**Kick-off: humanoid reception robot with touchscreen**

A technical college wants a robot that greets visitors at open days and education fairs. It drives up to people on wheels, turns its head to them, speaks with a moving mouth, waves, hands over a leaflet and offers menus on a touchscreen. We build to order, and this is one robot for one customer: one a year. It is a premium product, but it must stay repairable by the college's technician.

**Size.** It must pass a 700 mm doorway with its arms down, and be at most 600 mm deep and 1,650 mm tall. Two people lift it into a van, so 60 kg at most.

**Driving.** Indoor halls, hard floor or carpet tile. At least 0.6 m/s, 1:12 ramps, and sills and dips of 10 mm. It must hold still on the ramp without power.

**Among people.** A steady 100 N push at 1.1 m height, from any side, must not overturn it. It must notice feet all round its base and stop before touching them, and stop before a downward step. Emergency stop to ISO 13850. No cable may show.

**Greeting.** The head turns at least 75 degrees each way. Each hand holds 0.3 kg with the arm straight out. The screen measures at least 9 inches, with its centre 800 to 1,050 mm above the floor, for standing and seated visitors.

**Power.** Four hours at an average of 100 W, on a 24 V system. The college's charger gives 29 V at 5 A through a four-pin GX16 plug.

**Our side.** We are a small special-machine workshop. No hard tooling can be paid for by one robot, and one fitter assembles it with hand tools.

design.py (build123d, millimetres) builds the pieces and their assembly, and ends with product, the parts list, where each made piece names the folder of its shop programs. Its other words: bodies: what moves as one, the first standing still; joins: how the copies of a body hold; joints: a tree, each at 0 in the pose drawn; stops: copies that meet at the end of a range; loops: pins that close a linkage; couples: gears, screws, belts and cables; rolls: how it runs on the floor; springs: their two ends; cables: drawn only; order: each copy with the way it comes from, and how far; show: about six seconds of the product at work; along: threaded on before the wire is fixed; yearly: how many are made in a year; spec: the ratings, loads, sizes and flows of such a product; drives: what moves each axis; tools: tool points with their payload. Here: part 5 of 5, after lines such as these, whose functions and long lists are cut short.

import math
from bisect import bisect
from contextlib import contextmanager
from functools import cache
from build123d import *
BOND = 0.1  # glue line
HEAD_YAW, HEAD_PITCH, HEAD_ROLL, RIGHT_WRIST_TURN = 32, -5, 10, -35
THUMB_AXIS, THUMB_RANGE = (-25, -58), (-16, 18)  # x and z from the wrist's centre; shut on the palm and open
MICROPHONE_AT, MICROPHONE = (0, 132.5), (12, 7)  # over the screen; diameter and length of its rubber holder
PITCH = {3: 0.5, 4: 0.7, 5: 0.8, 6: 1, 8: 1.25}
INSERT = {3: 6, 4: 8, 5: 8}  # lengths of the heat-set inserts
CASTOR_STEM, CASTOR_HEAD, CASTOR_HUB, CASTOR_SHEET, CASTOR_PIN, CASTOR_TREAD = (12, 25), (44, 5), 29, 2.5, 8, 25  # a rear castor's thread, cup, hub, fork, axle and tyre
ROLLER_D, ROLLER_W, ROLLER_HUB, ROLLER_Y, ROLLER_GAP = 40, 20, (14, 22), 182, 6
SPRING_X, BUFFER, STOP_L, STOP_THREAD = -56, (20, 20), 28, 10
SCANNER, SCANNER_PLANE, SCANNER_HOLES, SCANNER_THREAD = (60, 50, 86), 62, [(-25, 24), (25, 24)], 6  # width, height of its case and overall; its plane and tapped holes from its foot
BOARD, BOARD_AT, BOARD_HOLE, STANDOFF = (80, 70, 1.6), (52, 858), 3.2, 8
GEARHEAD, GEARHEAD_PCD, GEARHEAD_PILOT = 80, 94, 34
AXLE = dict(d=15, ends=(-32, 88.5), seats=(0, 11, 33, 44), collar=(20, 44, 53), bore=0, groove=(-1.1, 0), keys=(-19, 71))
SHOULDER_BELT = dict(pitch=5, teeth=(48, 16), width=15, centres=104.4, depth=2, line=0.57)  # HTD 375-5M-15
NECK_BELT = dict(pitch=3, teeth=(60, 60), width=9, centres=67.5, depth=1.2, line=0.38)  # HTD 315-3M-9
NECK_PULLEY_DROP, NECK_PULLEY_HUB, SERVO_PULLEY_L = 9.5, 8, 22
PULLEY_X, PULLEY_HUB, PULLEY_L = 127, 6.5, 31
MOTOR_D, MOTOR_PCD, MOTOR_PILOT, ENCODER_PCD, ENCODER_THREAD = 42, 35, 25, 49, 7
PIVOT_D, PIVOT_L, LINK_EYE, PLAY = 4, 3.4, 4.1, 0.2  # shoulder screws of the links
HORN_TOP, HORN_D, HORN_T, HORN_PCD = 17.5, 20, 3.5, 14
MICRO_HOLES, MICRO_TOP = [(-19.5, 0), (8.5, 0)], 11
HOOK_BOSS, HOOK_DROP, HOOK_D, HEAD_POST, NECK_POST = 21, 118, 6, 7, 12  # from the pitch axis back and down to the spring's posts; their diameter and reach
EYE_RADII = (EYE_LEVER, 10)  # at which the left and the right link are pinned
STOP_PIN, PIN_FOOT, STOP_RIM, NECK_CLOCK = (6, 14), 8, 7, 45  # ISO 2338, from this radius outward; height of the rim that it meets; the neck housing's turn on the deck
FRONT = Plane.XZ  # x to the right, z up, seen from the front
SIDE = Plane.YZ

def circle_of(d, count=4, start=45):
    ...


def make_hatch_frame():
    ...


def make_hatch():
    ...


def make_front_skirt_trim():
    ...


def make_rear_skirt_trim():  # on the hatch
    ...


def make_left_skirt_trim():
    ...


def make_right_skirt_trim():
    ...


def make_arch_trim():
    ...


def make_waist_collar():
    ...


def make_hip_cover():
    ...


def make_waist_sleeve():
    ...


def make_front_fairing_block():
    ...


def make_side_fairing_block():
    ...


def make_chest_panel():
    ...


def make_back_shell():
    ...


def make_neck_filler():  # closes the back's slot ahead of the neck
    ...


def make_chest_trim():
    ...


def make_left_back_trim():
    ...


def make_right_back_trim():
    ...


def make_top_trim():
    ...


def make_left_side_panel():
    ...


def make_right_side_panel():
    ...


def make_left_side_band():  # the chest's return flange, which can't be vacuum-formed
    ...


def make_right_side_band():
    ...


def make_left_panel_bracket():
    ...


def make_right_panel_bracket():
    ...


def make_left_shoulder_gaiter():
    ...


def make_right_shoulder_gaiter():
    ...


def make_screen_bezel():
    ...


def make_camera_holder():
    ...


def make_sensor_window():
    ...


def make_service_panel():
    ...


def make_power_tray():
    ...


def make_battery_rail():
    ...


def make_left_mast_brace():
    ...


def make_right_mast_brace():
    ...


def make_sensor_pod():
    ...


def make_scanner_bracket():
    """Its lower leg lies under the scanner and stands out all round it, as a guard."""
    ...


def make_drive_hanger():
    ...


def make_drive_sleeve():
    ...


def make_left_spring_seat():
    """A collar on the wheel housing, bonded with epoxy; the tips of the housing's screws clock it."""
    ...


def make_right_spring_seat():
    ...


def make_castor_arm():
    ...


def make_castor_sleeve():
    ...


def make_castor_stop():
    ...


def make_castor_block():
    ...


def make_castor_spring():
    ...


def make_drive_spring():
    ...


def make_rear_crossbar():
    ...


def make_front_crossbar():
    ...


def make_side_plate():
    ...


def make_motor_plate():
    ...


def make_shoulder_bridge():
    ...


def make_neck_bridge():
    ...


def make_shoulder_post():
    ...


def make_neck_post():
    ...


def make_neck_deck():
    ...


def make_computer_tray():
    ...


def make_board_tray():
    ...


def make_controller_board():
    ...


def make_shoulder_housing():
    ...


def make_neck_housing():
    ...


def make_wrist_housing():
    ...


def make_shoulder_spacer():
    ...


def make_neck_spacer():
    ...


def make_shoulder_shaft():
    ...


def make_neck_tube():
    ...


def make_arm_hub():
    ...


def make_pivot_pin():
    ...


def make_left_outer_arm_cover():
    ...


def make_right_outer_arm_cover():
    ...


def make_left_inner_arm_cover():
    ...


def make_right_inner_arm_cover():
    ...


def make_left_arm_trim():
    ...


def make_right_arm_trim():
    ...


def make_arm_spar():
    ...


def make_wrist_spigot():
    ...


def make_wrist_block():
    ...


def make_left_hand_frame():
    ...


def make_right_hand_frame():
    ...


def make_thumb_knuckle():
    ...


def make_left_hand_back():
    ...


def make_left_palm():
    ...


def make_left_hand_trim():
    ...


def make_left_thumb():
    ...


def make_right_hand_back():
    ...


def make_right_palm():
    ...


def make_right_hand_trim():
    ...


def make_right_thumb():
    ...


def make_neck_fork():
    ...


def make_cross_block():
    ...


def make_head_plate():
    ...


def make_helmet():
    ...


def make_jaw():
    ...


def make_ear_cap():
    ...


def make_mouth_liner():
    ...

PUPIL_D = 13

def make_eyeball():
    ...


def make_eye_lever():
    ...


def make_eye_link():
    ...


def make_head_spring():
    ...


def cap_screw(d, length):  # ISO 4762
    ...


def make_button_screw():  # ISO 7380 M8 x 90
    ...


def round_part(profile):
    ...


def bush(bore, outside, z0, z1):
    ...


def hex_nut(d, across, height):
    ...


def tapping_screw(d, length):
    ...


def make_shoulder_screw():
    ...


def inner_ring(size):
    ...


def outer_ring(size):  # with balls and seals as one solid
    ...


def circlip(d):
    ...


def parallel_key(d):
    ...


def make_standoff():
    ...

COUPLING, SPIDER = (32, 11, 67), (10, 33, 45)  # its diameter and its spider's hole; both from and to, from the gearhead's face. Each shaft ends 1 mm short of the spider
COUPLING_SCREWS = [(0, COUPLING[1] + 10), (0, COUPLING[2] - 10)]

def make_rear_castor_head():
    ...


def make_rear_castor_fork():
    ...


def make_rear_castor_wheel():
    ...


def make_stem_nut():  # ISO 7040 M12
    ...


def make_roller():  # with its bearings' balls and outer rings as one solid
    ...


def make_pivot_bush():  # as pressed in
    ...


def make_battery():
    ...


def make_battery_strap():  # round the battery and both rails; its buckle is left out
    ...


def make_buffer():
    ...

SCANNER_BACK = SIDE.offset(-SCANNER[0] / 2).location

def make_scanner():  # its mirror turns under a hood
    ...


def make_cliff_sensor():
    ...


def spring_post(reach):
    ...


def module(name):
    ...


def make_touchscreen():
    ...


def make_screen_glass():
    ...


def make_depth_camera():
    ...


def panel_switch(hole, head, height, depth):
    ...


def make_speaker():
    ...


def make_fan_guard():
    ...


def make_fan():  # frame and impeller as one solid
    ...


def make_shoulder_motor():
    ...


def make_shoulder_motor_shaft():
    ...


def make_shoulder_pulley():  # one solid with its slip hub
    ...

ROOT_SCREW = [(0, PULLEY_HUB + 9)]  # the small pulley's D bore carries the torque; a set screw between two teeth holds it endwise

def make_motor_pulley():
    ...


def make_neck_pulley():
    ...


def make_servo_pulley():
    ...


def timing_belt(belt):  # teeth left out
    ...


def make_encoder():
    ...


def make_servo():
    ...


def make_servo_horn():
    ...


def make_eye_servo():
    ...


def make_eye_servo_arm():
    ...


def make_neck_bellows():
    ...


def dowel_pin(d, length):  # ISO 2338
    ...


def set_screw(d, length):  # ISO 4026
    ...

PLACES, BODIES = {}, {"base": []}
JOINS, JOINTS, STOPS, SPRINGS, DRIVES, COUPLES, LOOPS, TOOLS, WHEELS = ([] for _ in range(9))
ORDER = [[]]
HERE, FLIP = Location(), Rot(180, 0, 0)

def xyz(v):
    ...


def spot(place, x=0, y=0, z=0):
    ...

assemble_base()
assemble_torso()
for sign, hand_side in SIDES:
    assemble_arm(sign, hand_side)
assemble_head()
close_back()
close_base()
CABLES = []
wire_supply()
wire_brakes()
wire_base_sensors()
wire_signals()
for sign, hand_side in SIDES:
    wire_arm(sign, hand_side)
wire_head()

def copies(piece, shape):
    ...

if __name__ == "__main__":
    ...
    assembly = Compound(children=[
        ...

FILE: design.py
        *copies("Front fairing block", make_front_fairing_block()),  # Front fairing block
        *copies("Insert M5", bush(5, 6, -INSERT[5], 0)),  # Insert M5
        *copies("Side fairing block", make_side_fairing_block()),  # Side fairing block
        *copies("Arch trim", make_arch_trim()),  # Arch trim
        *copies("Hatch frame", make_hatch_frame()),  # Hatch frame
        *copies("Insert M4", bush(4, 5, -INSERT[4], 0)),  # Insert M4
        *copies("Front skirt trim", make_front_skirt_trim()),  # Front skirt trim
        *copies("Rear skirt trim", make_rear_skirt_trim()),  # Rear skirt trim
        *copies("Waist collar", make_waist_collar()),  # Waist collar
        *copies("Hip cover", make_hip_cover()),  # Hip cover
        *copies("Screw M5x12, nylon patch", cap_screw(5, 12)),  # Screw M5x12, nylon patch
        *copies("Waist sleeve", make_waist_sleeve()),  # Waist sleeve
        *copies("Computer tray", make_computer_tray()),  # Computer tray
        *copies("Computer", module("Computer")),  # Computer
        *copies("Board tray", make_board_tray()),  # Board tray
        *copies("Standoff", make_standoff()),  # Standoff
        *copies("Controller board", make_controller_board()),  # Controller board
        *copies("Screw M3x6, thread lock", cap_screw(3, 6)),  # Screw M3x6, thread lock
        *copies("Shoulder driver", module("Shoulder driver")),  # Shoulder driver
        *copies("Amplifier", module("Amplifier")),  # Amplifier
        *copies("Front crossbar", make_front_crossbar()),  # Front crossbar
        *copies("Large washer M6", bush(6.4, 17, 0, 3)),  # Large washer M6
        *copies("Screw M6x40, thread lock", cap_screw(6, 40)),  # Screw M6x40, thread lock
        *copies("Side plate", make_side_plate()),  # Side plate
        *copies("Shoulder housing", make_shoulder_housing()),  # Shoulder housing
        *copies("Bearing 6004 outer ring", outer_ring("6004")),  # Bearing 6004 outer ring
        *copies("Bearing 6004 inner ring", inner_ring("6004")),  # Bearing 6004 inner ring
        *copies("Shoulder spacer", make_shoulder_spacer()),  # Shoulder spacer
        *copies("Shoulder shaft", make_shoulder_shaft()),  # Shoulder shaft
        *copies("Circlip 20", circlip(20)),  # Circlip 20
        *copies("Key 6 mm", parallel_key(20)),  # Key 6 mm
        *copies("Encoder", make_encoder()),  # Encoder
        *copies("Encoder ring", bush(20.05, 29, 3, 8)),  # Encoder ring
        *copies("Screw M3x8, thread lock", cap_screw(3, 8)),  # Screw M3x8, thread lock
        *copies("Motor plate", make_motor_plate()),  # Motor plate
        *copies("Shoulder motor", make_shoulder_motor()),  # Shoulder motor
        *copies("Shoulder motor shaft", make_shoulder_motor_shaft()),  # Shoulder motor shaft
        *copies("Motor pulley", make_motor_pulley()),  # Motor pulley
        *copies("Set screw M4x6, thread lock", set_screw(4, 6)),  # Set screw M4x6, thread lock
        *copies("Screw M5x8, thread lock", cap_screw(5, 8)),  # Screw M5x8, thread lock
        *copies("Shoulder pulley", make_shoulder_pulley()),  # Shoulder pulley
        *copies("Shoulder belt", timing_belt(SHOULDER_BELT)),  # Shoulder belt
        *copies("Rear crossbar", make_rear_crossbar()),  # Rear crossbar
        *copies("Neck deck", make_neck_deck()),  # Neck deck
        *copies("Neck housing", make_neck_housing()),  # Neck housing
        *copies("Bearing 6805 outer ring", outer_ring("6805")),  # Bearing 6805 outer ring
        *copies("Bearing 6805 inner ring", inner_ring("6805")),  # Bearing 6805 inner ring
        *copies("Neck spacer", make_neck_spacer()),  # Neck spacer
        *copies("Neck tube", make_neck_tube()),  # Neck tube
        *copies("Circlip 25", circlip(25)),  # Circlip 25
        *copies("Washer M4", bush(4.3, 9, 0, 0.8)),  # Washer M4
        *copies("Screw M4x16, thread lock", cap_screw(4, 16)),  # Screw M4x16, thread lock
        *copies("Neck servo", make_servo()),  # Neck servo
        *copies("Neck servo horn", make_servo_horn()),  # Neck servo horn
        *copies("Servo pulley", make_servo_pulley()),  # Servo pulley
        *copies("Screw M3x16, thread lock", cap_screw(3, 16)),  # Screw M3x16, thread lock
        *copies("Neck pulley", make_neck_pulley()),  # Neck pulley
        *copies("Neck belt", timing_belt(NECK_BELT)),  # Neck belt
        *copies("Left side panel", make_left_side_panel()),  # Left side panel
        *copies("Left panel bracket", make_left_panel_bracket()),  # Left panel bracket
        *copies("Left shoulder gaiter", make_left_shoulder_gaiter()),  # Left shoulder gaiter
        *copies("Right side panel", make_right_side_panel()),  # Right side panel
        *copies("Right panel bracket", make_right_panel_bracket()),  # Right panel bracket
        *copies("Right shoulder gaiter", make_right_shoulder_gaiter()),  # Right shoulder gaiter
        *copies("Chest panel", make_chest_panel()),  # Chest panel
        *copies("Screen bezel", make_screen_bezel()),  # Screen bezel
        *copies("Touchscreen", make_touchscreen()),  # Touchscreen
        *copies("Screen glass", make_screen_glass()),  # Screen glass
        *copies("Screw M4x10, thread lock", cap_screw(4, 10)),  # Screw M4x10, thread lock
        *copies("Camera holder", make_camera_holder()),  # Camera holder
        *copies("Insert M3", bush(3, 4, -INSERT[3], 0)),  # Insert M3
        *copies("Sensor window", make_sensor_window()),  # Sensor window
        *copies("Depth camera", make_depth_camera()),  # Depth camera
        *copies("Chest trim", make_chest_trim()),  # Chest trim
        *copies("Top trim", make_top_trim()),  # Top trim
        *copies("Large washer M5", bush(5.3, 15, 0, 2)),  # Large washer M5
        *copies("Screw M5x40", cap_screw(5, 40)),  # Screw M5x40
        *copies("Back shell", make_back_shell()),  # Back shell
        *copies("Service panel", make_service_panel()),  # Service panel
        *copies("Emergency stop button", panel_switch(22, 40, 30, 42)),  # Emergency stop button
        *copies("Panel nut M22", bush(22, 28, 0, 4)),  # Panel nut M22
        *copies("Key switch", panel_switch(22, 26, 9, 40)),  # Key switch
        *copies("Charge socket", panel_switch(16, 19, 9, 20)),  # Charge socket
        *copies("Panel nut M16", bush(16, 22, 0, 4)),  # Panel nut M16
        *copies("Charge fuse holder", panel_switch(12, 15, 10, 30)),  # Charge fuse holder
        *copies("Panel nut M12", bush(12, 18, 0, 4)),  # Panel nut M12
        *copies("Speaker", make_speaker()),  # Speaker
        *copies("Fan", make_fan()),  # Fan
        *copies("Fan guard", make_fan_guard()),  # Fan guard
        *copies("Lock nut M4", hex_nut(4, 7, 5)),  # Lock nut M4
        *copies("Left back trim", make_left_back_trim()),  # Left back trim
        *copies("Right back trim", make_right_back_trim()),  # Right back trim
        *copies("Neck bellows", make_neck_bellows()),  # Neck bellows
        *copies("Arm spar", make_arm_spar()),  # Arm spar
        *copies("Arm hub", make_arm_hub()),  # Arm hub
        *copies("Servo", make_servo()),  # Servo
        *copies("Servo horn", make_servo_horn()),  # Servo horn
        *copies("Wrist block", make_wrist_block()),  # Wrist block
        *copies("Bearing 6804 outer ring", outer_ring("6804")),  # Bearing 6804 outer ring
        *copies("Bearing 6804 inner ring", inner_ring("6804")),  # Bearing 6804 inner ring
        *copies("Tapping screw 2.9x9.5", tapping_screw(2.9, 9.5)),  # Tapping screw 2.9x9.5
        *copies("Wrist spigot", make_wrist_spigot()),  # Wrist spigot
        *copies("Left hand back", make_left_hand_back()),  # Left hand back
        *copies("Left hand trim", make_left_hand_trim()),  # Left hand trim
        *copies("Left palm", make_left_palm()),  # Left palm
        *copies("Screw M3x30", cap_screw(3, 30)),  # Screw M3x30
        *copies("Left thumb", make_left_thumb()),  # Left thumb
        *copies("Shoulder screw, thread lock", make_shoulder_screw()),  # Shoulder screw, thread lock
        *copies("Left outer arm cover", make_left_outer_arm_cover()),  # Left outer arm cover
        *copies("Left arm trim", make_left_arm_trim()),  # Left arm trim
        *copies("Left inner arm cover", make_left_inner_arm_cover()),  # Left inner arm cover
        *copies("Right hand back", make_right_hand_back()),  # Right hand back
        *copies("Right hand trim", make_right_hand_trim()),  # Right hand trim
        *copies("Right palm", make_right_palm()),  # Right palm
        *copies("Right thumb", make_right_thumb()),  # Right thumb
        *copies("Right outer arm cover", make_right_outer_arm_cover()),  # Right outer arm cover
        *copies("Right arm trim", make_right_arm_trim()),  # Right arm trim
        *copies("Right inner arm cover", make_right_inner_arm_cover()),  # Right inner arm cover
        *copies("Neck fork", make_neck_fork()),  # Neck fork
        *copies("Cross block", make_cross_block()),  # Cross block
        *copies("Bearing 696 outer ring", outer_ring("696")),  # Bearing 696 outer ring
        *copies("Bearing 696 inner ring", inner_ring("696")),  # Bearing 696 inner ring
        *copies("Pivot pin", make_pivot_pin()),  # Pivot pin
        *copies("Head plate", make_head_plate()),  # Head plate
        *copies("Screw M4x8, thread lock", cap_screw(4, 8)),  # Screw M4x8, thread lock
        *copies("Helmet", make_helmet()),  # Helmet
        *copies("Eye servo", make_eye_servo()),  # Eye servo
        *copies("Eye servo arm", make_eye_servo_arm()),  # Eye servo arm
        *copies("Tapping screw 2.2x6.5", tapping_screw(2.2, 6.5)),  # Tapping screw 2.2x6.5
        *copies("Eyeball", make_eyeball()),  # Eyeball
        *copies("Pupil lens", round_part([(0, 0), (PUPIL_D / 2, 0), (PUPIL_D / 2, 5.8), (3.5, 7), (0, 7)])),  # Pupil lens
        *copies("Eye lever", make_eye_lever()),  # Eye lever
        *copies("Eye link", make_eye_link()),  # Eye link
        *copies("Mouth liner", make_mouth_liner()),  # Mouth liner
        *copies("Jaw", make_jaw()),  # Jaw
        *copies("Ear cap", make_ear_cap()),  # Ear cap
        *copies("Battery", make_battery()),  # Battery
        *copies("Hatch", make_hatch()),  # Hatch
        *copies("Left hand frame", make_left_hand_frame()),  # Left hand frame
        *copies("Right hand frame", make_right_hand_frame()),  # Right hand frame
        *copies("Thumb knuckle", make_thumb_knuckle()),  # Thumb knuckle
        *copies("Neck filler", make_neck_filler()),  # Neck filler
        *copies("Left side band", make_left_side_band()),  # Left side band
        *copies("Right side band", make_right_side_band()),  # Right side band
        *copies("Sensor pod", make_sensor_pod()),  # Sensor pod
        *copies("Castor block", make_castor_block()),  # Castor block
        *copies("Wrist housing", make_wrist_housing()),  # Wrist housing
        *copies("Shoulder bridge", make_shoulder_bridge()),  # Shoulder bridge
        *copies("Neck bridge", make_neck_bridge()),  # Neck bridge
        *copies("Shoulder post", make_shoulder_post()),  # Shoulder post
        *copies("Neck post", make_neck_post()),  # Neck post
        *copies("Castor arm", make_castor_arm()),  # Castor arm
        *copies("Battery rail", make_battery_rail()),  # Battery rail
        *copies("Left mast brace", make_left_mast_brace()),  # Left mast brace
        *copies("Right mast brace", make_right_mast_brace()),  # Right mast brace
        *copies("Power tray", make_power_tray()),  # Power tray
        *copies("Castor sleeve", make_castor_sleeve()),  # Castor sleeve
        *copies("Castor spring", make_castor_spring()),  # Castor spring
        *copies("Head spring", make_head_spring()),  # Head spring
        *copies("Screw M3x12, thread lock", cap_screw(3, 12)),  # Screw M3x12, thread lock
        *copies("Screw M3x25, thread lock", cap_screw(3, 25)),  # Screw M3x25, thread lock
        *copies("Screw M4x12, thread lock", cap_screw(4, 12)),  # Screw M4x12, thread lock
        *copies("Screw M4x25, thread lock", cap_screw(4, 25)),  # Screw M4x25, thread lock
        *copies("Screw M4x30, thread lock", cap_screw(4, 30)),  # Screw M4x30, thread lock
        *copies("Screw M4x40, thread lock", cap_screw(4, 40)),  # Screw M4x40, thread lock
        *copies("Screw M6x8, thread lock", cap_screw(6, 8)),  # Screw M6x8, thread lock
        *copies("Screw M8x16, thread lock", cap_screw(8, 16)),  # Screw M8x16, thread lock
        *copies("Screw M8x80, thread lock", cap_screw(8, 80)),  # Screw M8x80, thread lock
        *copies("Button screw M8x90, thread lock", make_button_screw()),  # Button screw M8x90, thread lock
        *copies("Set screw M4x8, thread lock", set_screw(4, 8)),  # Set screw M4x8, thread lock
        *copies("Bearing 6802 inner ring", inner_ring("6802")),  # Bearing 6802 inner ring
        *copies("Bearing 6802 outer ring", outer_ring("6802")),  # Bearing 6802 outer ring
        *copies("Microphone", bush(0, MICROPHONE[0] - BOND, 0, MICROPHONE[1])),  # Microphone
        *copies("Safety controller", module("Safety controller")),  # Safety controller
        *copies("Brake relay", module("Brake relay")),  # Brake relay
        *copies("Charge diode", module("Charge diode")),  # Charge diode
        *copies("Reset button", panel_switch(12, 15, 8, 18)),  # Reset button
        *copies("Laser scanner", make_scanner()),  # Laser scanner
        *copies("Floor sensor", make_cliff_sensor()),  # Floor sensor
        *copies("Rubber buffer", make_buffer()),  # Rubber buffer
        *copies("Battery strap", make_battery_strap()),  # Battery strap
        *copies("Spring post 7", spring_post(HEAD_POST)),  # Spring post 7
        *copies("Spring post 12", spring_post(NECK_POST)),  # Spring post 12
        *copies("Left skirt trim", make_left_skirt_trim()),  # Left skirt trim
        *copies("Right skirt trim", make_right_skirt_trim()),  # Right skirt trim
        *copies("Castor stop", make_castor_stop()),  # Castor stop
        *copies("Scanner bracket", make_scanner_bracket()),  # Scanner bracket
        *copies("Release relay", module("Release relay")),  # Release relay
        *copies("Brake release button", panel_switch(12, 15, 8, 18)),  # Brake release button
        *copies("Release fuse holder", panel_switch(12, 15, 10, 30)),  # Release fuse holder
        *copies("Stop pin", dowel_pin(*STOP_PIN)),  # Stop pin
        *copies("Drive hanger", make_drive_hanger()),  # Drive hanger
        *copies("Pivot bush", make_pivot_bush()),  # Pivot bush
        *copies("Drive sleeve", make_drive_sleeve()),  # Drive sleeve
        *copies("Drive spring", make_drive_spring()),  # Drive spring
        *copies("Left spring seat", make_left_spring_seat()),  # Left spring seat
        *copies("Right spring seat", make_right_spring_seat()),  # Right spring seat
        *copies("Rear castor head", make_rear_castor_head()),  # Rear castor head
        *copies("Rear castor fork", make_rear_castor_fork()),  # Rear castor fork
        *copies("Rear castor wheel", make_rear_castor_wheel()),  # Rear castor wheel
        *copies("Lock nut M12", make_stem_nut()),  # Lock nut M12
        *copies("Anti-tip roller", make_roller()),  # Anti-tip roller
        *copies("Anti-tip roller hub", bush(8, ROLLER_HUB[0], -ROLLER_HUB[1] / 2, ROLLER_HUB[1] / 2)),  # Anti-tip roller hub
        *copies("Screw M5x16, thread lock", cap_screw(5, 16)),  # Screw M5x16, thread lock
        *copies("Screw M6x16, thread lock", cap_screw(6, 16)),  # Screw M6x16, thread lock
        *copies("Screw M8x35, thread lock", cap_screw(8, 35)),  # Screw M8x35, thread lock
    ])


def made(folder, material, finish):
    return {"folder": folder, "material": material, "finish": finish}


def bought(name, material, finish, grams, **more):
    return {"bought": name, "material": material, "finish": finish, "grams": grams, **more}


def tapped(d, points, z0, z1, on=HERE, male=False):
    return [{"male": male, "d": d, "pitch": PITCH.get(d, 1), "from": xyz(spot(on, x, y, z0)), "to": xyz(spot(on, x, y, z1))} for x, y in points]


WHITE, IVORY, AL_PLATE, AL_SHEET = "#f1ede4 paint", "#efe7d6 plastic", "aluminium 6061-T6", "aluminium 5052-H32"
WHEEL_MOTOR = "brushless gear motor 24 V 60 W, 3000 rpm, 50:1 gearhead 80 mm, 60 rpm, 8 N m, encoder, with spring brake 0.1 N m 3 W on the motor"
SHOULDER_MOTOR = "planetary gear motor 42 mm, 24 V, 60 rpm, 5 N m, suppressed"
SERVO = "hobby servo standard 65 g, digital, 270 deg, 7.4 V, 3.2 N m, with potentiometer and round horn"
NECK_SERVO = "hobby servo standard 80 g, brushless, 270 deg, 7.4 V, 6 N m, with magnetic encoder and round horn"
MICRO_SERVO = "hobby servo micro 13 g, metal gears, 7.4 V, 0.18 N m, with potentiometer and arm"
ENCODER = "absolute magnetic encoder, hollow shaft 20, 5 V"
CASTOR = "apparatus swivel castor with plate, rubber wheel 75, 100 high, 60 kg"
STEM_CASTOR = "swivel castor, stem or bolt hole 75 x 25, M12 x 25, 60 kg"
ROLLER = "polyurethane guide roller 40 x 20 with ball bearings, bore 8, hub 22, 60 kg"
TOUCHSCREEN = "touchscreen monitor 10.4 inch, 19 V 10 W"

product = {
    "name": "Wheeled humanoid reception robot with touchscreen",
    "yearly": 1,
    "pieces": {
        "Base fairing": made("base_fairing", "ABS", WHITE),
        "Waist collar": made("waist_collar", "ABS", WHITE),
        "Chest panel": made("chest_panel", "ABS", WHITE),
        "Back shell": made("back_shell", "ABS", WHITE),
        "Left side panel": made("left_side_panel", "ABS", WHITE),
        "Right side panel": made("right_side_panel", "ABS", WHITE),
        "Hip cover": made("hip_cover", "PA12", WHITE),
        "Hatch": made("hatch", "PA12", WHITE),
        "Wheel cap": made("wheel_cap", "PA12", WHITE),
        "Screen bezel": made("screen_bezel", "PA12", WHITE),
        "Camera holder": made("camera_holder", "PA12", WHITE),
        "Service panel": made("service_panel", "PA12", WHITE),
        "Left outer arm cover": made("left_outer_arm_cover", "PA12", WHITE),
        "Right outer arm cover": made("right_outer_arm_cover", "PA12", WHITE),
        "Left inner arm cover": made("left_inner_arm_cover", "PA12", WHITE),
        "Right inner arm cover": made("right_inner_arm_cover", "PA12", WHITE),
        "Left hand back": made("left_hand_back", "PA12", WHITE),
        "Right hand back": made("right_hand_back", "PA12", WHITE),
        "Left palm": made("left_palm", "PA12", WHITE),
        "Right palm": made("right_palm", "PA12", WHITE),
        "Helmet": made("helmet", "PA12", WHITE),
        "Jaw": made("jaw", "PA12", WHITE),
        "Left thumb": made("left_thumb", "PA12", IVORY),
        "Right thumb": made("right_thumb", "PA12", IVORY),
        "Ear cap": made("ear_cap", "PA12", IVORY),
        "Eyeball": made("eyeball", "PA12", IVORY),
        "Front fairing block": made("front_fairing_block", "PA12", IVORY),
        "Side fairing block": made("side_fairing_block", "PA12", IVORY),
        "Hatch frame": made("hatch_frame", "PA12", IVORY),
        "Left panel bracket": made("left_panel_bracket", "PA12", IVORY),

        "Right panel bracket": made("right_panel_bracket", "PA12", IVORY),
        "Eye lever": made("eye_lever", "PA12", IVORY),
        "Waist sleeve": made("waist_sleeve", "PA12", "black plastic"),
        "Left shoulder gaiter": made("left_shoulder_gaiter", "PA12", "black plastic"),
        "Right shoulder gaiter": made("right_shoulder_gaiter", "PA12", "black plastic"),
        "Mouth liner": made("mouth_liner", "PA12", "black plastic"),
        "Cross block": made("cross_block", "PA12", "black plastic"),
        "Wrist block": made("wrist_block", "PA12", "black plastic"),
        "Sensor window": made("sensor_window", "acrylic", "black plastic"),
        "Chassis plate": made("chassis_plate", AL_PLATE, "aluminium"),
        "Side plate": made("side_plate", AL_PLATE, "aluminium"),
        "Neck deck": made("neck_deck", AL_PLATE, "aluminium"),
        "Wheel housing": made("wheel_housing", AL_PLATE, "aluminium"),
        "Shoulder housing": made("shoulder_housing", AL_PLATE, "aluminium"),
        "Neck housing": made("neck_housing", AL_PLATE, "aluminium"),
        "Wheel spacer": made("wheel_spacer", AL_PLATE, "aluminium"),
        "Shoulder spacer": made("shoulder_spacer", AL_PLATE, "aluminium"),
        "Neck spacer": made("neck_spacer", AL_PLATE, "aluminium"),
        "Neck tube": made("neck_tube", AL_PLATE, "aluminium"),
        "Pivot pin": made("pivot_pin", AL_PLATE, "aluminium"),
        "Wrist spigot": made("wrist_spigot", AL_PLATE, "aluminium"),
        "Waist plate": made("waist_plate", AL_PLATE, "aluminium"),
        "Arm spar": made("arm_spar", "aluminium 7075-T6", "aluminium"),
        "Arm hub": made("arm_hub", AL_PLATE, "black paint"),
        "Column bracket": made("column_bracket", AL_SHEET, "aluminium"),
        "Motor plate": made("motor_plate", AL_SHEET, "aluminium"),
        "Left castor bracket": made("left_castor_bracket", AL_SHEET, "black paint"),
        "Right castor bracket": made("right_castor_bracket", AL_SHEET, "black paint"),
        "Computer tray": made("computer_tray", AL_SHEET, "aluminium"),
        "Board tray": made("board_tray", AL_SHEET, "aluminium"),
        "Head plate": made("head_plate", AL_SHEET, "aluminium"),
        "Eye link": made("eye_link", AL_SHEET, "aluminium"),
        "Neck fork": made("neck_fork", AL_SHEET, "black paint"),
        "Upright": made("upright", "aluminium 6063-T6", "aluminium"),
        "Front crossbar": made("front_crossbar", "aluminium 6063-T6", "aluminium"),
        "Rear crossbar": made("rear_crossbar", "aluminium 6063-T6", "aluminium"),
        "Drive box": made("drive_box", "aluminium 6063-T6", "black paint"),
        "Drive hanger": made("drive_hanger", AL_PLATE, "aluminium"),
        "Drive sleeve": made("drive_sleeve", "stainless steel 303", "steel"),
        "Drive spring": made("drive_spring", "spring steel", "blackened spring steel"),
        "Left spring seat": made("left_spring_seat", "PA12", "black plastic"),
        "Right spring seat": made("right_spring_seat", "PA12", "black plastic"),
        "Castor riser": made("castor_riser", AL_PLATE, "aluminium"),
        "Axle": made("axle", "steel C45", "blackened steel"),
        "Shoulder shaft": made("shoulder_shaft", "steel C45", "blackened steel"),
        "Left hand frame": made("left_hand_frame", "PA12", IVORY),
        "Right hand frame": made("right_hand_frame", "PA12", IVORY),
        "Thumb knuckle": made("thumb_knuckle", "PA12", IVORY),
        "Neck filler": made("neck_filler", "PA12", WHITE),
        "Left side band": made("left_side_band", "PA12", WHITE),
        "Right side band": made("right_side_band", "PA12", WHITE),
        "Sensor pod": made("sensor_pod", "PA12", "black plastic"),
        "Castor block": made("castor_block", "PA12", "black plastic"),
        "Wrist housing": made("wrist_housing", AL_PLATE, "aluminium"),
        "Shoulder bridge": made("shoulder_bridge", AL_PLATE, "aluminium"),
        "Neck bridge": made("neck_bridge", AL_PLATE, "aluminium"),
        "Shoulder post": made("shoulder_post", AL_PLATE, "aluminium"),
        "Neck post": made("neck_post", AL_PLATE, "aluminium"),
        "Castor arm": made("castor_arm", AL_SHEET, "aluminium"),
        "Battery rail": made("battery_rail", AL_SHEET, "aluminium"),
        "Left mast brace": made("left_mast_brace", AL_SHEET, "aluminium"),
        "Right mast brace": made("right_mast_brace", AL_SHEET, "aluminium"),
        "Power tray": made("power_tray", AL_SHEET, "aluminium"),
        "Castor sleeve": made("castor_sleeve", "stainless steel 303", "steel"),
        "Castor stop": made("castor_stop", AL_PLATE, "aluminium"),
        "Scanner bracket": made("scanner_bracket", AL_SHEET, "black paint"),
        "Castor spring": made("castor_spring", "spring steel", "blackened spring steel"),
        "Head spring": made("head_spring", "spring steel", "blackened spring steel"),
        "Controller board": made("controller_board", "FR4", "green"),
        "Amplifier": bought("audio amplifier 5 V 3 W", "electronics in a plastic case", "dark grey paint", 35),
        "Anti-tip roller": bought(ROLLER, "polyurethane on nylon", "black rubber", 36),
        "Anti-tip roller hub": bought(ROLLER, "steel", "steel", 16),
        "Arch trim": bought("rubber edge piping 8 mm, cut to length for the arch", "rubber EPDM", "black rubber", 25),
        "Axle washer": bought("large washer 6.4 x 24 x 2", "zinc steel", "zinc steel", 6.5),
        "Battery": bought("battery LiFePO4 24 V 20 Ah, flat steel case 260 x 170 x 65, with protection board, 30 A fuse, thermistor and XT60 plug", "lithium cells in steel", "dark grey paint", 5600),
        "Battery strap": bought("webbing strap 25 x 1000 with cam buckle", "polyester fabric", "black rubber", 60, flexible=True),
        "Bearing 6004 inner ring": {"bought": "BEARING 6004"},
        "Bearing 6004 outer ring": {"bought": "BEARING 6004"},
        "Bearing 6202 inner ring": {"bought": "BEARING 6202"},
        "Bearing 6202 outer ring": {"bought": "BEARING 6202"},
        "Bearing 6802 inner ring": {"bought": "BEARING 6802"},
        "Bearing 6802 outer ring": {"bought": "BEARING 6802"},
        "Bearing 6804 inner ring": {"bought": "BEARING 6804"},
        "Bearing 6804 outer ring": {"bought": "BEARING 6804"},
        "Bearing 6805 inner ring": {"bought": "BEARING 6805"},
        "Bearing 6805 outer ring": {"bought": "BEARING 6805"},
        "Bearing 696 inner ring": {"bought": "BEARING 696"},
        "Bearing 696 outer ring": {"bought": "BEARING 696"},
        "Brake relay": bought("relay module 24 V, two changeover contacts 8 A, with coil diode", "electronics in a plastic case", "dark grey paint", 35),
        "Brake release button": bought("push button for a 12 mm hole, momentary, 1 NO, 24 V 1 A", "PA6 and brass", "black plastic", 8, threads=tapped(12, [(0, 0)], 0, -12, male=True)),
        "Button screw M8x90, thread lock": {"bought": "ISO7380 M8x90"},
        "Cable tie": bought("cable tie 4.8 x 300", "PA6", "black plastic", 2),
        "Castor fork": bought(CASTOR, "zinc steel", "zinc steel", 194),
        "Castor plate": bought(CASTOR, "zinc steel", "zinc steel", 153),
        "Castor wheel": bought(CASTOR, "rubber", "black rubber", 92),
        "Charge diode": bought("ideal diode module 60 V 10 A", "electronics in a plastic case", "dark grey paint", 12),
        "Charge fuse holder": bought("panel fuse holder for a 12 mm hole, with a 6.3 A ceramic DC fuse 5 x 20", "PA6 and brass", "black plastic", 8, threads=tapped(12, [(0, 0)], 0, -12, male=True)),
        "Charge socket": bought("charge socket GX16, 4 pins, 29 V 5 A", "PA6 and brass", "chrome", 15, threads=tapped(16, [(0, 0)], 0, -12, male=True)),
        "Chest trim": bought("rubber edge piping 10 mm, cut to length for the chest", "rubber EPDM", "black rubber", 175),
        "Circlip 15": bought("shaft circlip DIN 471 15 x 1, groove 14.3 x 1.1", "spring steel", "blackened spring steel", 0.7),
        "Circlip 20": bought("shaft circlip DIN 471 20 x 1.2, groove 19 x 1.3", "spring steel", "blackened spring steel", 1.3),
        "Circlip 25": bought("shaft circlip DIN 471 25 x 1.2, groove 23.9 x 1.3", "spring steel", "blackened spring steel", 1.9),
        "Computer": bought("mini computer 19 V 45 W, with RS-485, line out and microphone input", "electronics in an aluminium case", "dark grey paint", 750),
        "Contactor": bought("contactor 24 V 40 A with coil diode", "electronics in a plastic case", "dark grey paint", 210),
        "Converter 19 V": bought("DC converter 24 V to 19 V 5 A", "electronics in an aluminium case", "dark grey paint", 240),
        "Converter 5 V": bought("DC converter 24 V to 5 V 3 A", "electronics in an aluminium case", "dark grey paint", 90),
        "Converter 7.4 V": bought("DC converter 24 V to 7.4 V 45 A, with current limit", "electronics in an aluminium case", "dark grey paint", 480),
        "Coupling": bought("jaw coupling 32 x 56, bores 15 with keyways, 17 N m", "steel", "steel", 250, threads=tapped(5, COUPLING_SCREWS, COUPLING[0] / 2, AXLE["d"] / 2, FRONT.location)),
        "Depth camera": bought("depth camera USB 5 V 2 W", "electronics in a plastic case", "black plastic", 150),
        "Emergency stop button": bought("one-piece emergency stop mushroom button for a 22 mm hole, latching, 2 NC", "PA6 and brass", "red plastic", 60, threads=tapped(22, [(0, 0)], 0, -12, male=True)),
        "Encoder": bought(ENCODER, "electronics in a plastic case", "black plastic", 18),
        "Encoder ring": bought(ENCODER, "steel", "steel", 12),
        "Eye servo": bought(MICRO_SERVO, "pa6, glass-filled", "black plastic", 12.5),
        "Eye servo arm": bought(MICRO_SERVO, "aluminium", "aluminium", 2, threads=tapped(3, [(0, -r) for r in EYE_RADII], MICRO_TOP, MICRO_TOP - 3.5)),
        "Fan": bought("fan 60 x 15, 5 V 1 W", "PBT", "black plastic", 35),
        "Fan guard": bought("finger guard for a 60 mm fan", "PA6", "black plastic", 3),
        "Floor sensor": bought("laser time-of-flight sensor 31 x 20 x 11, class 1, 1 m on black, window output, 10 ms, 24 V 0.7 W", "electronics in a plastic case", "black plastic", 12),
        "Front skirt trim": bought("rubber safety edge 8 mm with switch strip, made to length for the front skirt", "rubber EPDM", "black rubber", 33),
        "Fuse block": bought("fuse block 32 V, 6 blade fuses 2 to 25 A, with minus bar", "electronics in a plastic case", "dark grey paint", 160),
        "Grommet": bought("cable grommet for a 24 mm hole in 6 mm plate", "rubber EPDM", "black rubber", 4),
        "Insert M3": {"bought": "INSERT M3x6"},
        "Insert M4": {"bought": "INSERT M4x8"},
        "Insert M5": {"bought": "INSERT M5x8"},
        "Key 5 mm": bought("parallel key DIN6885 A 5 x 5 x 20, steel C45", "steel C45", "bright steel", 3.7),
        "Key 6 mm": bought("parallel key DIN6885 A 6 x 6 x 25, steel C45", "steel C45", "bright steel", 6.7),
        "Key switch": bought("key switch 22 mm, 24 V 30 A", "PA6 and brass", "chrome", 70, threads=tapped(22, [(0, 0)], 0, -12, male=True)),
        "Large washer M5": bought("thick washer DIN 7349, 5.3 x 15 x 2", "zinc steel", "zinc steel", 2.4),
        "Large washer M6": bought("thick washer DIN 7349, 6.4 x 17 x 3", "zinc steel", "zinc steel", 4.6),
        "Laser scanner": bought("safety laser scanner 60 x 60 x 86, PL b, 270 deg, 4 m, class 1, 24 V 4 W, with field outputs and USB", "electronics in an aluminium case", "black paint", 250,
                                threads=tapped(4, SCANNER_HOLES, 0, SCANNER_THREAD, SCANNER_BACK)),
        "Left arm trim": bought("rubber seam strip 7 x 2.5, cut to length for the left arm", "rubber EPDM", "black rubber", 20),
        "Left back trim": bought("rubber edge piping 10 mm, cut to length for the left back", "rubber EPDM", "black rubber", 58),
        "Left hand trim": bought("rubber seam strip 7 x 2.5, cut to length for the left hand", "rubber EPDM", "black rubber", 7),
        "Left skirt trim": bought("rubber safety edge 8 mm with switch strip, made to length for the left skirt", "rubber EPDM", "black rubber", 17),
        "Lock nut M12": {"bought": "ISO7040 M12"},
        "Lock nut M4": {"bought": "ISO10511 M4"},
        "Microphone": bought("electret microphone capsule 9.7 x 4.5, -44 dB, in a rubber holder 12 x 7", "rubber", "black rubber", 1.5),
        "Motor pulley": bought("timing pulley HTD 5M, 16 teeth, for a 15 mm belt, hub 15, D bore 8", "steel", "steel", 62, threads=tapped(4, ROOT_SCREW, 10, 4, SIDE.location)),
        "Neck bellows": bought("rubber bellows 92 x 135, cuff for 70", "rubber CR", "black rubber", 75),
        "Neck belt": bought("timing belt HTD 3M, 9 wide, endless, 315 long, 105 teeth", "rubber", "black rubber", 8, flexible=True),
        "Neck pulley": bought("timing pulley HTD 3M, 60 teeth, 9 mm belt, bore 25", "aluminium", "aluminium", 82, threads=[t for s in (1, -1) for t in tapped(4, [(0, NECK_PULLEY_HUB / 2)], s * 20, s * 12.5, SIDE.location)]),
        "Neck servo": bought(NECK_SERVO, "pa6, glass-filled", "black plastic", 78),
        "Neck servo horn": bought(NECK_SERVO, "aluminium", "aluminium", 4, threads=tapped(3, circle_of(HORN_PCD), HORN_TOP, HORN_TOP - HORN_T)),
        "Nut M8": {"bought": "ISO4032 M8"},
        "Panel nut M12": bought("panel nut M12 x 1", "brass", "nickel", 4, threads=tapped(12, [(0, 0)], 0, 4)),
        "Panel nut M16": bought("panel nut M16 x 1", "brass", "nickel", 5, threads=tapped(16, [(0, 0)], 0, 4)),
        "Panel nut M22": bought("panel nut M22 x 1", "brass", "nickel", 7, threads=tapped(22, [(0, 0)], 0, 4)),
        "Pivot bush": bought("flanged plain bush 12 x 14 x 12, flange 20, plastic", "filled pa6 with solid lubricant", "dark grey plastic", 0.94),
        "Pupil lens": bought("black lens cap 13 mm", "acrylic", "black plastic", 1),
        "Rear castor fork": bought(STEM_CASTOR, "zinc steel", "zinc steel", 118),
        "Rear castor head": bought(STEM_CASTOR, "zinc steel", "zinc steel", 69, threads=[{"male": True, "d": CASTOR_STEM[0], "pitch": 1.75, "from": [0, 0, 0], "to": [0, 0, CASTOR_STEM[1]]}]),
        "Rear castor wheel": bought(STEM_CASTOR, "rubber", "black rubber", 101),
        "Rear skirt trim": bought("rubber safety edge 8 mm with switch strip, made to length for the hatch", "rubber EPDM", "black rubber", 19),
        "Release fuse holder": bought("panel fuse holder for a 12 mm hole, with a 1 A ceramic DC fuse 5 x 20", "PA6 and brass", "black plastic", 8, threads=tapped(12, [(0, 0)], 0, -12, male=True)),
        "Release relay": bought("relay module 24 V, four changeover contacts 2 A, with coil diode and varistors", "electronics in a plastic case", "dark grey paint", 45),
        "Reset button": bought("push button for a 12 mm hole, 1 NO, 24 V 1 A", "PA6 and brass", "blue plastic", 8, threads=tapped(12, [(0, 0)], 0, -12, male=True)),
        "Right arm trim": bought("rubber seam strip 7 x 2.5, cut to length for the right arm", "rubber EPDM", "black rubber", 20),
        "Right back trim": bought("rubber edge piping 10 mm, cut to length for the right back", "rubber EPDM", "black rubber", 58),
        "Right hand trim": bought("rubber seam strip 7 x 2.5, cut to length for the right hand", "rubber EPDM", "black rubber", 7),
        "Right skirt trim": bought("rubber safety edge 8 mm with switch strip, made to length for the right skirt", "rubber EPDM", "black rubber", 17),
        "Rubber buffer": bought("rubber buffer mount 20 x 20 M6, two tapped holes", "rubber", "black rubber", 16, threads=tapped(6, [(0, 0)], 0, 7) + tapped(6, [(0, 0)], BUFFER[1], BUFFER[1] - 7)),
        "Safety controller": bought("safety controller 24 V 3 W, with inputs for stop button, reset, safety edges and six sensors, prompt and delayed outputs, and USB", "electronics in a plastic case", "yellow plastic", 230),
        "Screen glass": bought(TOUCHSCREEN, "glass", "#5b9be0 paint", 85),
        "Screw M3x12, thread lock": {"bought": "ISO4762 M3x12"},
        "Screw M3x16, thread lock": {"bought": "ISO4762 M3x16"},
        "Screw M3x25, thread lock": {"bought": "ISO4762 M3x25"},
        "Screw M3x30": {"bought": "ISO4762 M3x30"},
        "Screw M3x6, thread lock": {"bought": "ISO4762 M3x6"},
        "Screw M3x8, thread lock": {"bought": "ISO4762 M3x8"},
        "Screw M4x10, thread lock": {"bought": "ISO4762 M4x10"},
        "Screw M4x12, thread lock": {"bought": "ISO4762 M4x12"},
        "Screw M4x16, thread lock": {"bought": "ISO4762 M4x16"},
        "Screw M4x25, thread lock": {"bought": "ISO4762 M4x25"},
        "Screw M4x30, thread lock": {"bought": "ISO4762 M4x30"},
        "Screw M4x40, thread lock": {"bought": "ISO4762 M4x40"},
        "Screw M4x6, thread lock": {"bought": "ISO4762 M4x6"},
        "Screw M4x8, thread lock": {"bought": "ISO4762 M4x8"},
        "Screw M5x12, nylon patch": {"bought": "ISO4762 M5x12"},
        "Screw M5x12, thread lock": {"bought": "ISO4762 M5x12"},
        "Screw M5x16, thread lock": {"bought": "ISO4762 M5x16"},
        "Screw M5x40": {"bought": "ISO4762 M5x40"},
        "Screw M5x8, thread lock": {"bought": "ISO4762 M5x8"},
        "Screw M6x10, thread lock": {"bought": "ISO4762 M6x10"},
        "Screw M6x12, thread lock": {"bought": "ISO4762 M6x12"},
        "Screw M6x16, thread lock": {"bought": "ISO4762 M6x16"},
        "Screw M6x40, thread lock": {"bought": "ISO4762 M6x40"},
        "Screw M6x8, thread lock": {"bought": "ISO4762 M6x8"},
        "Screw M8x16, thread lock": {"bought": "ISO4762 M8x16"},
        "Screw M8x20, thread lock": {"bought": "ISO4762 M8x20"},
        "Screw M8x35, thread lock": {"bought": "ISO4762 M8x35"},
        "Screw M8x80, thread lock": {"bought": "ISO4762 M8x80"},
        "Servo": bought(SERVO, "pa6, glass-filled", "black plastic", 64),
        "Servo horn": bought(SERVO, "aluminium", "aluminium", 4, threads=tapped(3, circle_of(HORN_PCD), HORN_TOP, HORN_TOP - HORN_T)),
        "Servo pulley": bought("timing pulley HTD 3M, 60 teeth, 9 mm belt, hub 20, for a servo horn", "aluminium", "aluminium", 87),
        "Servo fuse holder": bought("fuse holder 32 V 45 A, 2 blade fuses in line, 20 and 25 A, with minus bar", "PA6 and brass", "black plastic", 40),
        "Set screw M4x6, thread lock": {"bought": "ISO4026 M4x6"},
        "Set screw M4x8, thread lock": {"bought": "ISO4026 M4x8"},
        "Set screw M5x8, thread lock": {"bought": "ISO4026 M5x8"},
        "Shoulder belt": bought("timing belt HTD 5M, 15 wide, endless, 375 long, 75 teeth", "rubber", "black rubber", 19, flexible=True),
        "Shoulder driver": bought("dual DC motor driver 24 V 2 x 7 A, with current limit", "electronics in an aluminium case", "dark grey paint", 60),
        "Shoulder motor": bought(SHOULDER_MOTOR, "steel and zinc", "steel", 690, threads=tapped(4, circle_of(MOTOR_PCD), 0, -8)),
        "Shoulder motor shaft": bought(SHOULDER_MOTOR, "steel C45", "steel", 11.8),
        "Shoulder pulley": bought("timing pulley HTD 5M, 48 teeth, 15 mm belt, no flanges, bore 20, keyway, on a 12 N m slip hub", "aluminium", "aluminium", 290, threads=tapped(4, [(0, PULLEY_HUB / 2)], 21, 10, FRONT.location)),
        "Shoulder screw, thread lock": bought("shoulder screw 4 x 3.4, M3", "steel", "blackened steel", 1.2, threads=tapped(3, [(0, 0)], -PIVOT_L, -PIVOT_L - 3, male=True)),
        "Slot nut": bought("slot nut M6 for slot 8", "zinc steel", "zinc steel", 9, threads=tapped(6, [(0, 0)], -0.4, -7.4)),
        "Speaker": bought("speaker 60 mm, 4 ohm 5 W", "steel and ferrite", "black paint", 110),
        "Spring post 12": bought("grooved post for a tension spring, 6 x 16, M4 stud, hexagon socket", "steel", "blackened steel", 4, threads=tapped(4, [(0, 0)], 0, -6, male=True)),
        "Spring post 7": bought("grooved post for a tension spring, 6 x 11, M4 stud, hexagon socket", "steel", "blackened steel", 3, threads=tapped(4, [(0, 0)], 0, -6, male=True)),
        "Standoff": bought("hexagon standoff M3 x 8, male and female", "brass", "brass", 1.6, threads=tapped(3, [(0, 0)], STANDOFF, 2) + tapped(3, [(0, 0)], 0, -6, male=True)),
        "Stop pin": {"bought": "ISO2338 6x14"},
        "Tapping screw 2.2x6.5": {"bought": "TAPPING 2.2x6.5"},
        "Tapping screw 2.9x9.5": {"bought": "TAPPING 2.9x9.5"},
        "Top trim": bought("rubber edge piping 10 mm, cut to length for the top", "rubber EPDM", "black rubber", 29),
        "Touchscreen": bought(TOUCHSCREEN, "steel and electronics", "black plastic", 1150),
        "Washer M4": {"bought": "ISO7089 M4"},
        "Wheel": bought("drive wheel 220 x 50, solid rubber tyre on an aluminium centre, bore 15 with keyway", "aluminium and tyre", "black rubber", 1750),
        "Wheel driver": bought("brushless motor driver 24 V 10 A with speed loop, encoder, speed-limit and quick-stop inputs, brake output and RS-485", "electronics in an aluminium case", "dark grey paint", 220),
        "Wheel motor": bought(WHEEL_MOTOR, "steel and aluminium", "black paint", 2320, threads=tapped(6, circle_of(GEARHEAD_PCD), 0, -12)),
        "Wheel motor shaft": bought(WHEEL_MOTOR, "steel C45", "steel", 65),
    },
    "bodies": BODIES,
    "joins": JOINS,
    # Each range holds for its axis alone; the controller shuts the jaw before a deep nod, and nods less over a shoulder
    "joints": JOINTS,
    "stops": STOPS,
    "springs": SPRINGS,
    "loops": LOOPS,
    "couples": COUPLES,
    "drives": DRIVES,
    "tools": TOOLS,
    # The wheel drivers ramp at 1 m/s2, stop quickly at 1.3, and reverse at 0.25 m/s at most. The spring brakes give 1.5 m/s2; the rear castors would lift at 2.3.
    # From top speed, 0.69 m/s, a quick stop takes 205 mm with its 30 ms of delay.
    "rolls": {"along": [0, -1, 0], "wheels": WHEELS},
    # The power leads of the battery, the charge socket and the servo fuse holder are single wires; every other cable holds all the cores that its part needs.
    # 24 V, 30 A: battery with its fuse, key switch, fuse block, and back by the minus bar.
    # Charging, 5 A: socket, 6.3 A fuse, diode, the switch's battery side, so the socket's pins are dead.
    #   The charger's plug ties a third pin to minus, which the head board reads through 47 kilohm to bar driving.
    # 24 V, 2 A fuse: safety controller, with floor sensors and scanners; it tells the computer its state by USB.
    #   The two stop buttons are in series. Either contact of either button, a safety edge or a floor sensor trips it, and it stays tripped until the reset button is pressed.
    #   At once it drops the first contactor and opens both wheel drivers' quick-stop inputs; 0.8 s later it drops the second.
    #   A foot or other thing in the scanners' outer field, 0.6 m from the skirt, limits the wheels to 0.1 m/s; in the inner one, 0.2 m, it stops them until it is gone.
    #   The safety edges only back the scanners up.
    # 24 V, 15 A fuse, second contactor: wheel motors (3.8 A, 8 A peak), their encoders and brakes, one wheel driver each, on RS-485 from the computer. Without power each brake holds 5 N m at its wheel.
    # Brake release, 1 A fuse, from the key switch's battery side: while its button is held, the release relay takes both brakes off their drivers and feeds them, and the robot can be pushed.
    #   It works with the key off and in any trip. The drivers shut down with a tenth of the charge left for it, and the charger feeds it too.
    # 24 V, 20 A fuse, first contactor: shoulder driver and the servos' converter.
    #   Shoulder motors (1.7 A, limited to 2.5 A): shoulder driver, on the arm board's drive plug; their encoders: the arm board's sensor plugs.
    #   The brake relay's coil hangs on this rail: when it drops, it shorts both shoulder motors, and a raised arm sinks at under 15 degrees a second.
    # 7.4 V, 45 A: from that converter by 6 mm2 to the servo fuse holder, and through a fuse to each board's XT60 plug. Each servo has a shunt, a switch, a resettable fuse and a 10 A plug of its own.
    #   Above a servo's rated current, a third of stall, the board takes its command back until the current falls; if it hasn't in 0.5 s, it switches that servo off.
    #   Arm board, 16 A at stall, 20 A fuse, 2.5 mm2: wrist and thumb servos (4 A). Head board, 26 A at stall, 25 A fuse, 4 mm2: yaw, pitch and roll (7 A), jaw (4 A) and eye (1 A) servos.
    # 19 V, 5 A: converter ahead of the contactors, to computer and touchscreen; camera, the scanners' data and both boards' logic hang on the computer's USB, the microphone on its input.
    # 5 V, 3 A: converter ahead of the contactors, to amplifier and fan; the amplifier drives the speaker.
    "cables": CABLES,  # each ends in a plug or terminal, which is left out
    "order": ORDER[0],
    "show": [
        {"move": {"roll": 350, "head yaw": -HEAD_YAW, "head roll": -HEAD_ROLL, "jaw": -17}, "seconds": 1.4},
        {"move": {"head yaw": -70, "head pitch": 8, "eyes": -20, "right shoulder": 90, "right thumb": THUMB_RANGE[1], "jaw": 0}, "seconds": 1.6},
        {"move": {"right wrist": 45, "right shoulder": 70, "head pitch": -12, "head roll": -22, "jaw": -17, "eyes": 0}, "seconds": 0.7},
        {"move": {"right wrist": -10, "right thumb": THUMB_RANGE[0], "jaw": 0, "left shoulder": 25, "left thumb": THUMB_RANGE[1]}, "seconds": 0.7},
        {"move": {"right shoulder": 10, "left shoulder": 70, "left thumb": THUMB_RANGE[0], "left wrist": -45, "head yaw": 25, "head pitch": 0, "eyes": 22, "jaw": -15}, "seconds": 1.3},
        {"move": {"right shoulder": 0, "right thumb": 0, "right wrist": 0, "left shoulder": 0, "left thumb": 0, "left wrist": 0, "head yaw": 0, "head roll": 0, "eyes": 0, "jaw": 0}, "seconds": 1.3},
    ],
    "spec": {"grams": 47000, "size": [636, 545, 1490], "volts": 24, "watts": 100, "run_hours": 4},
}
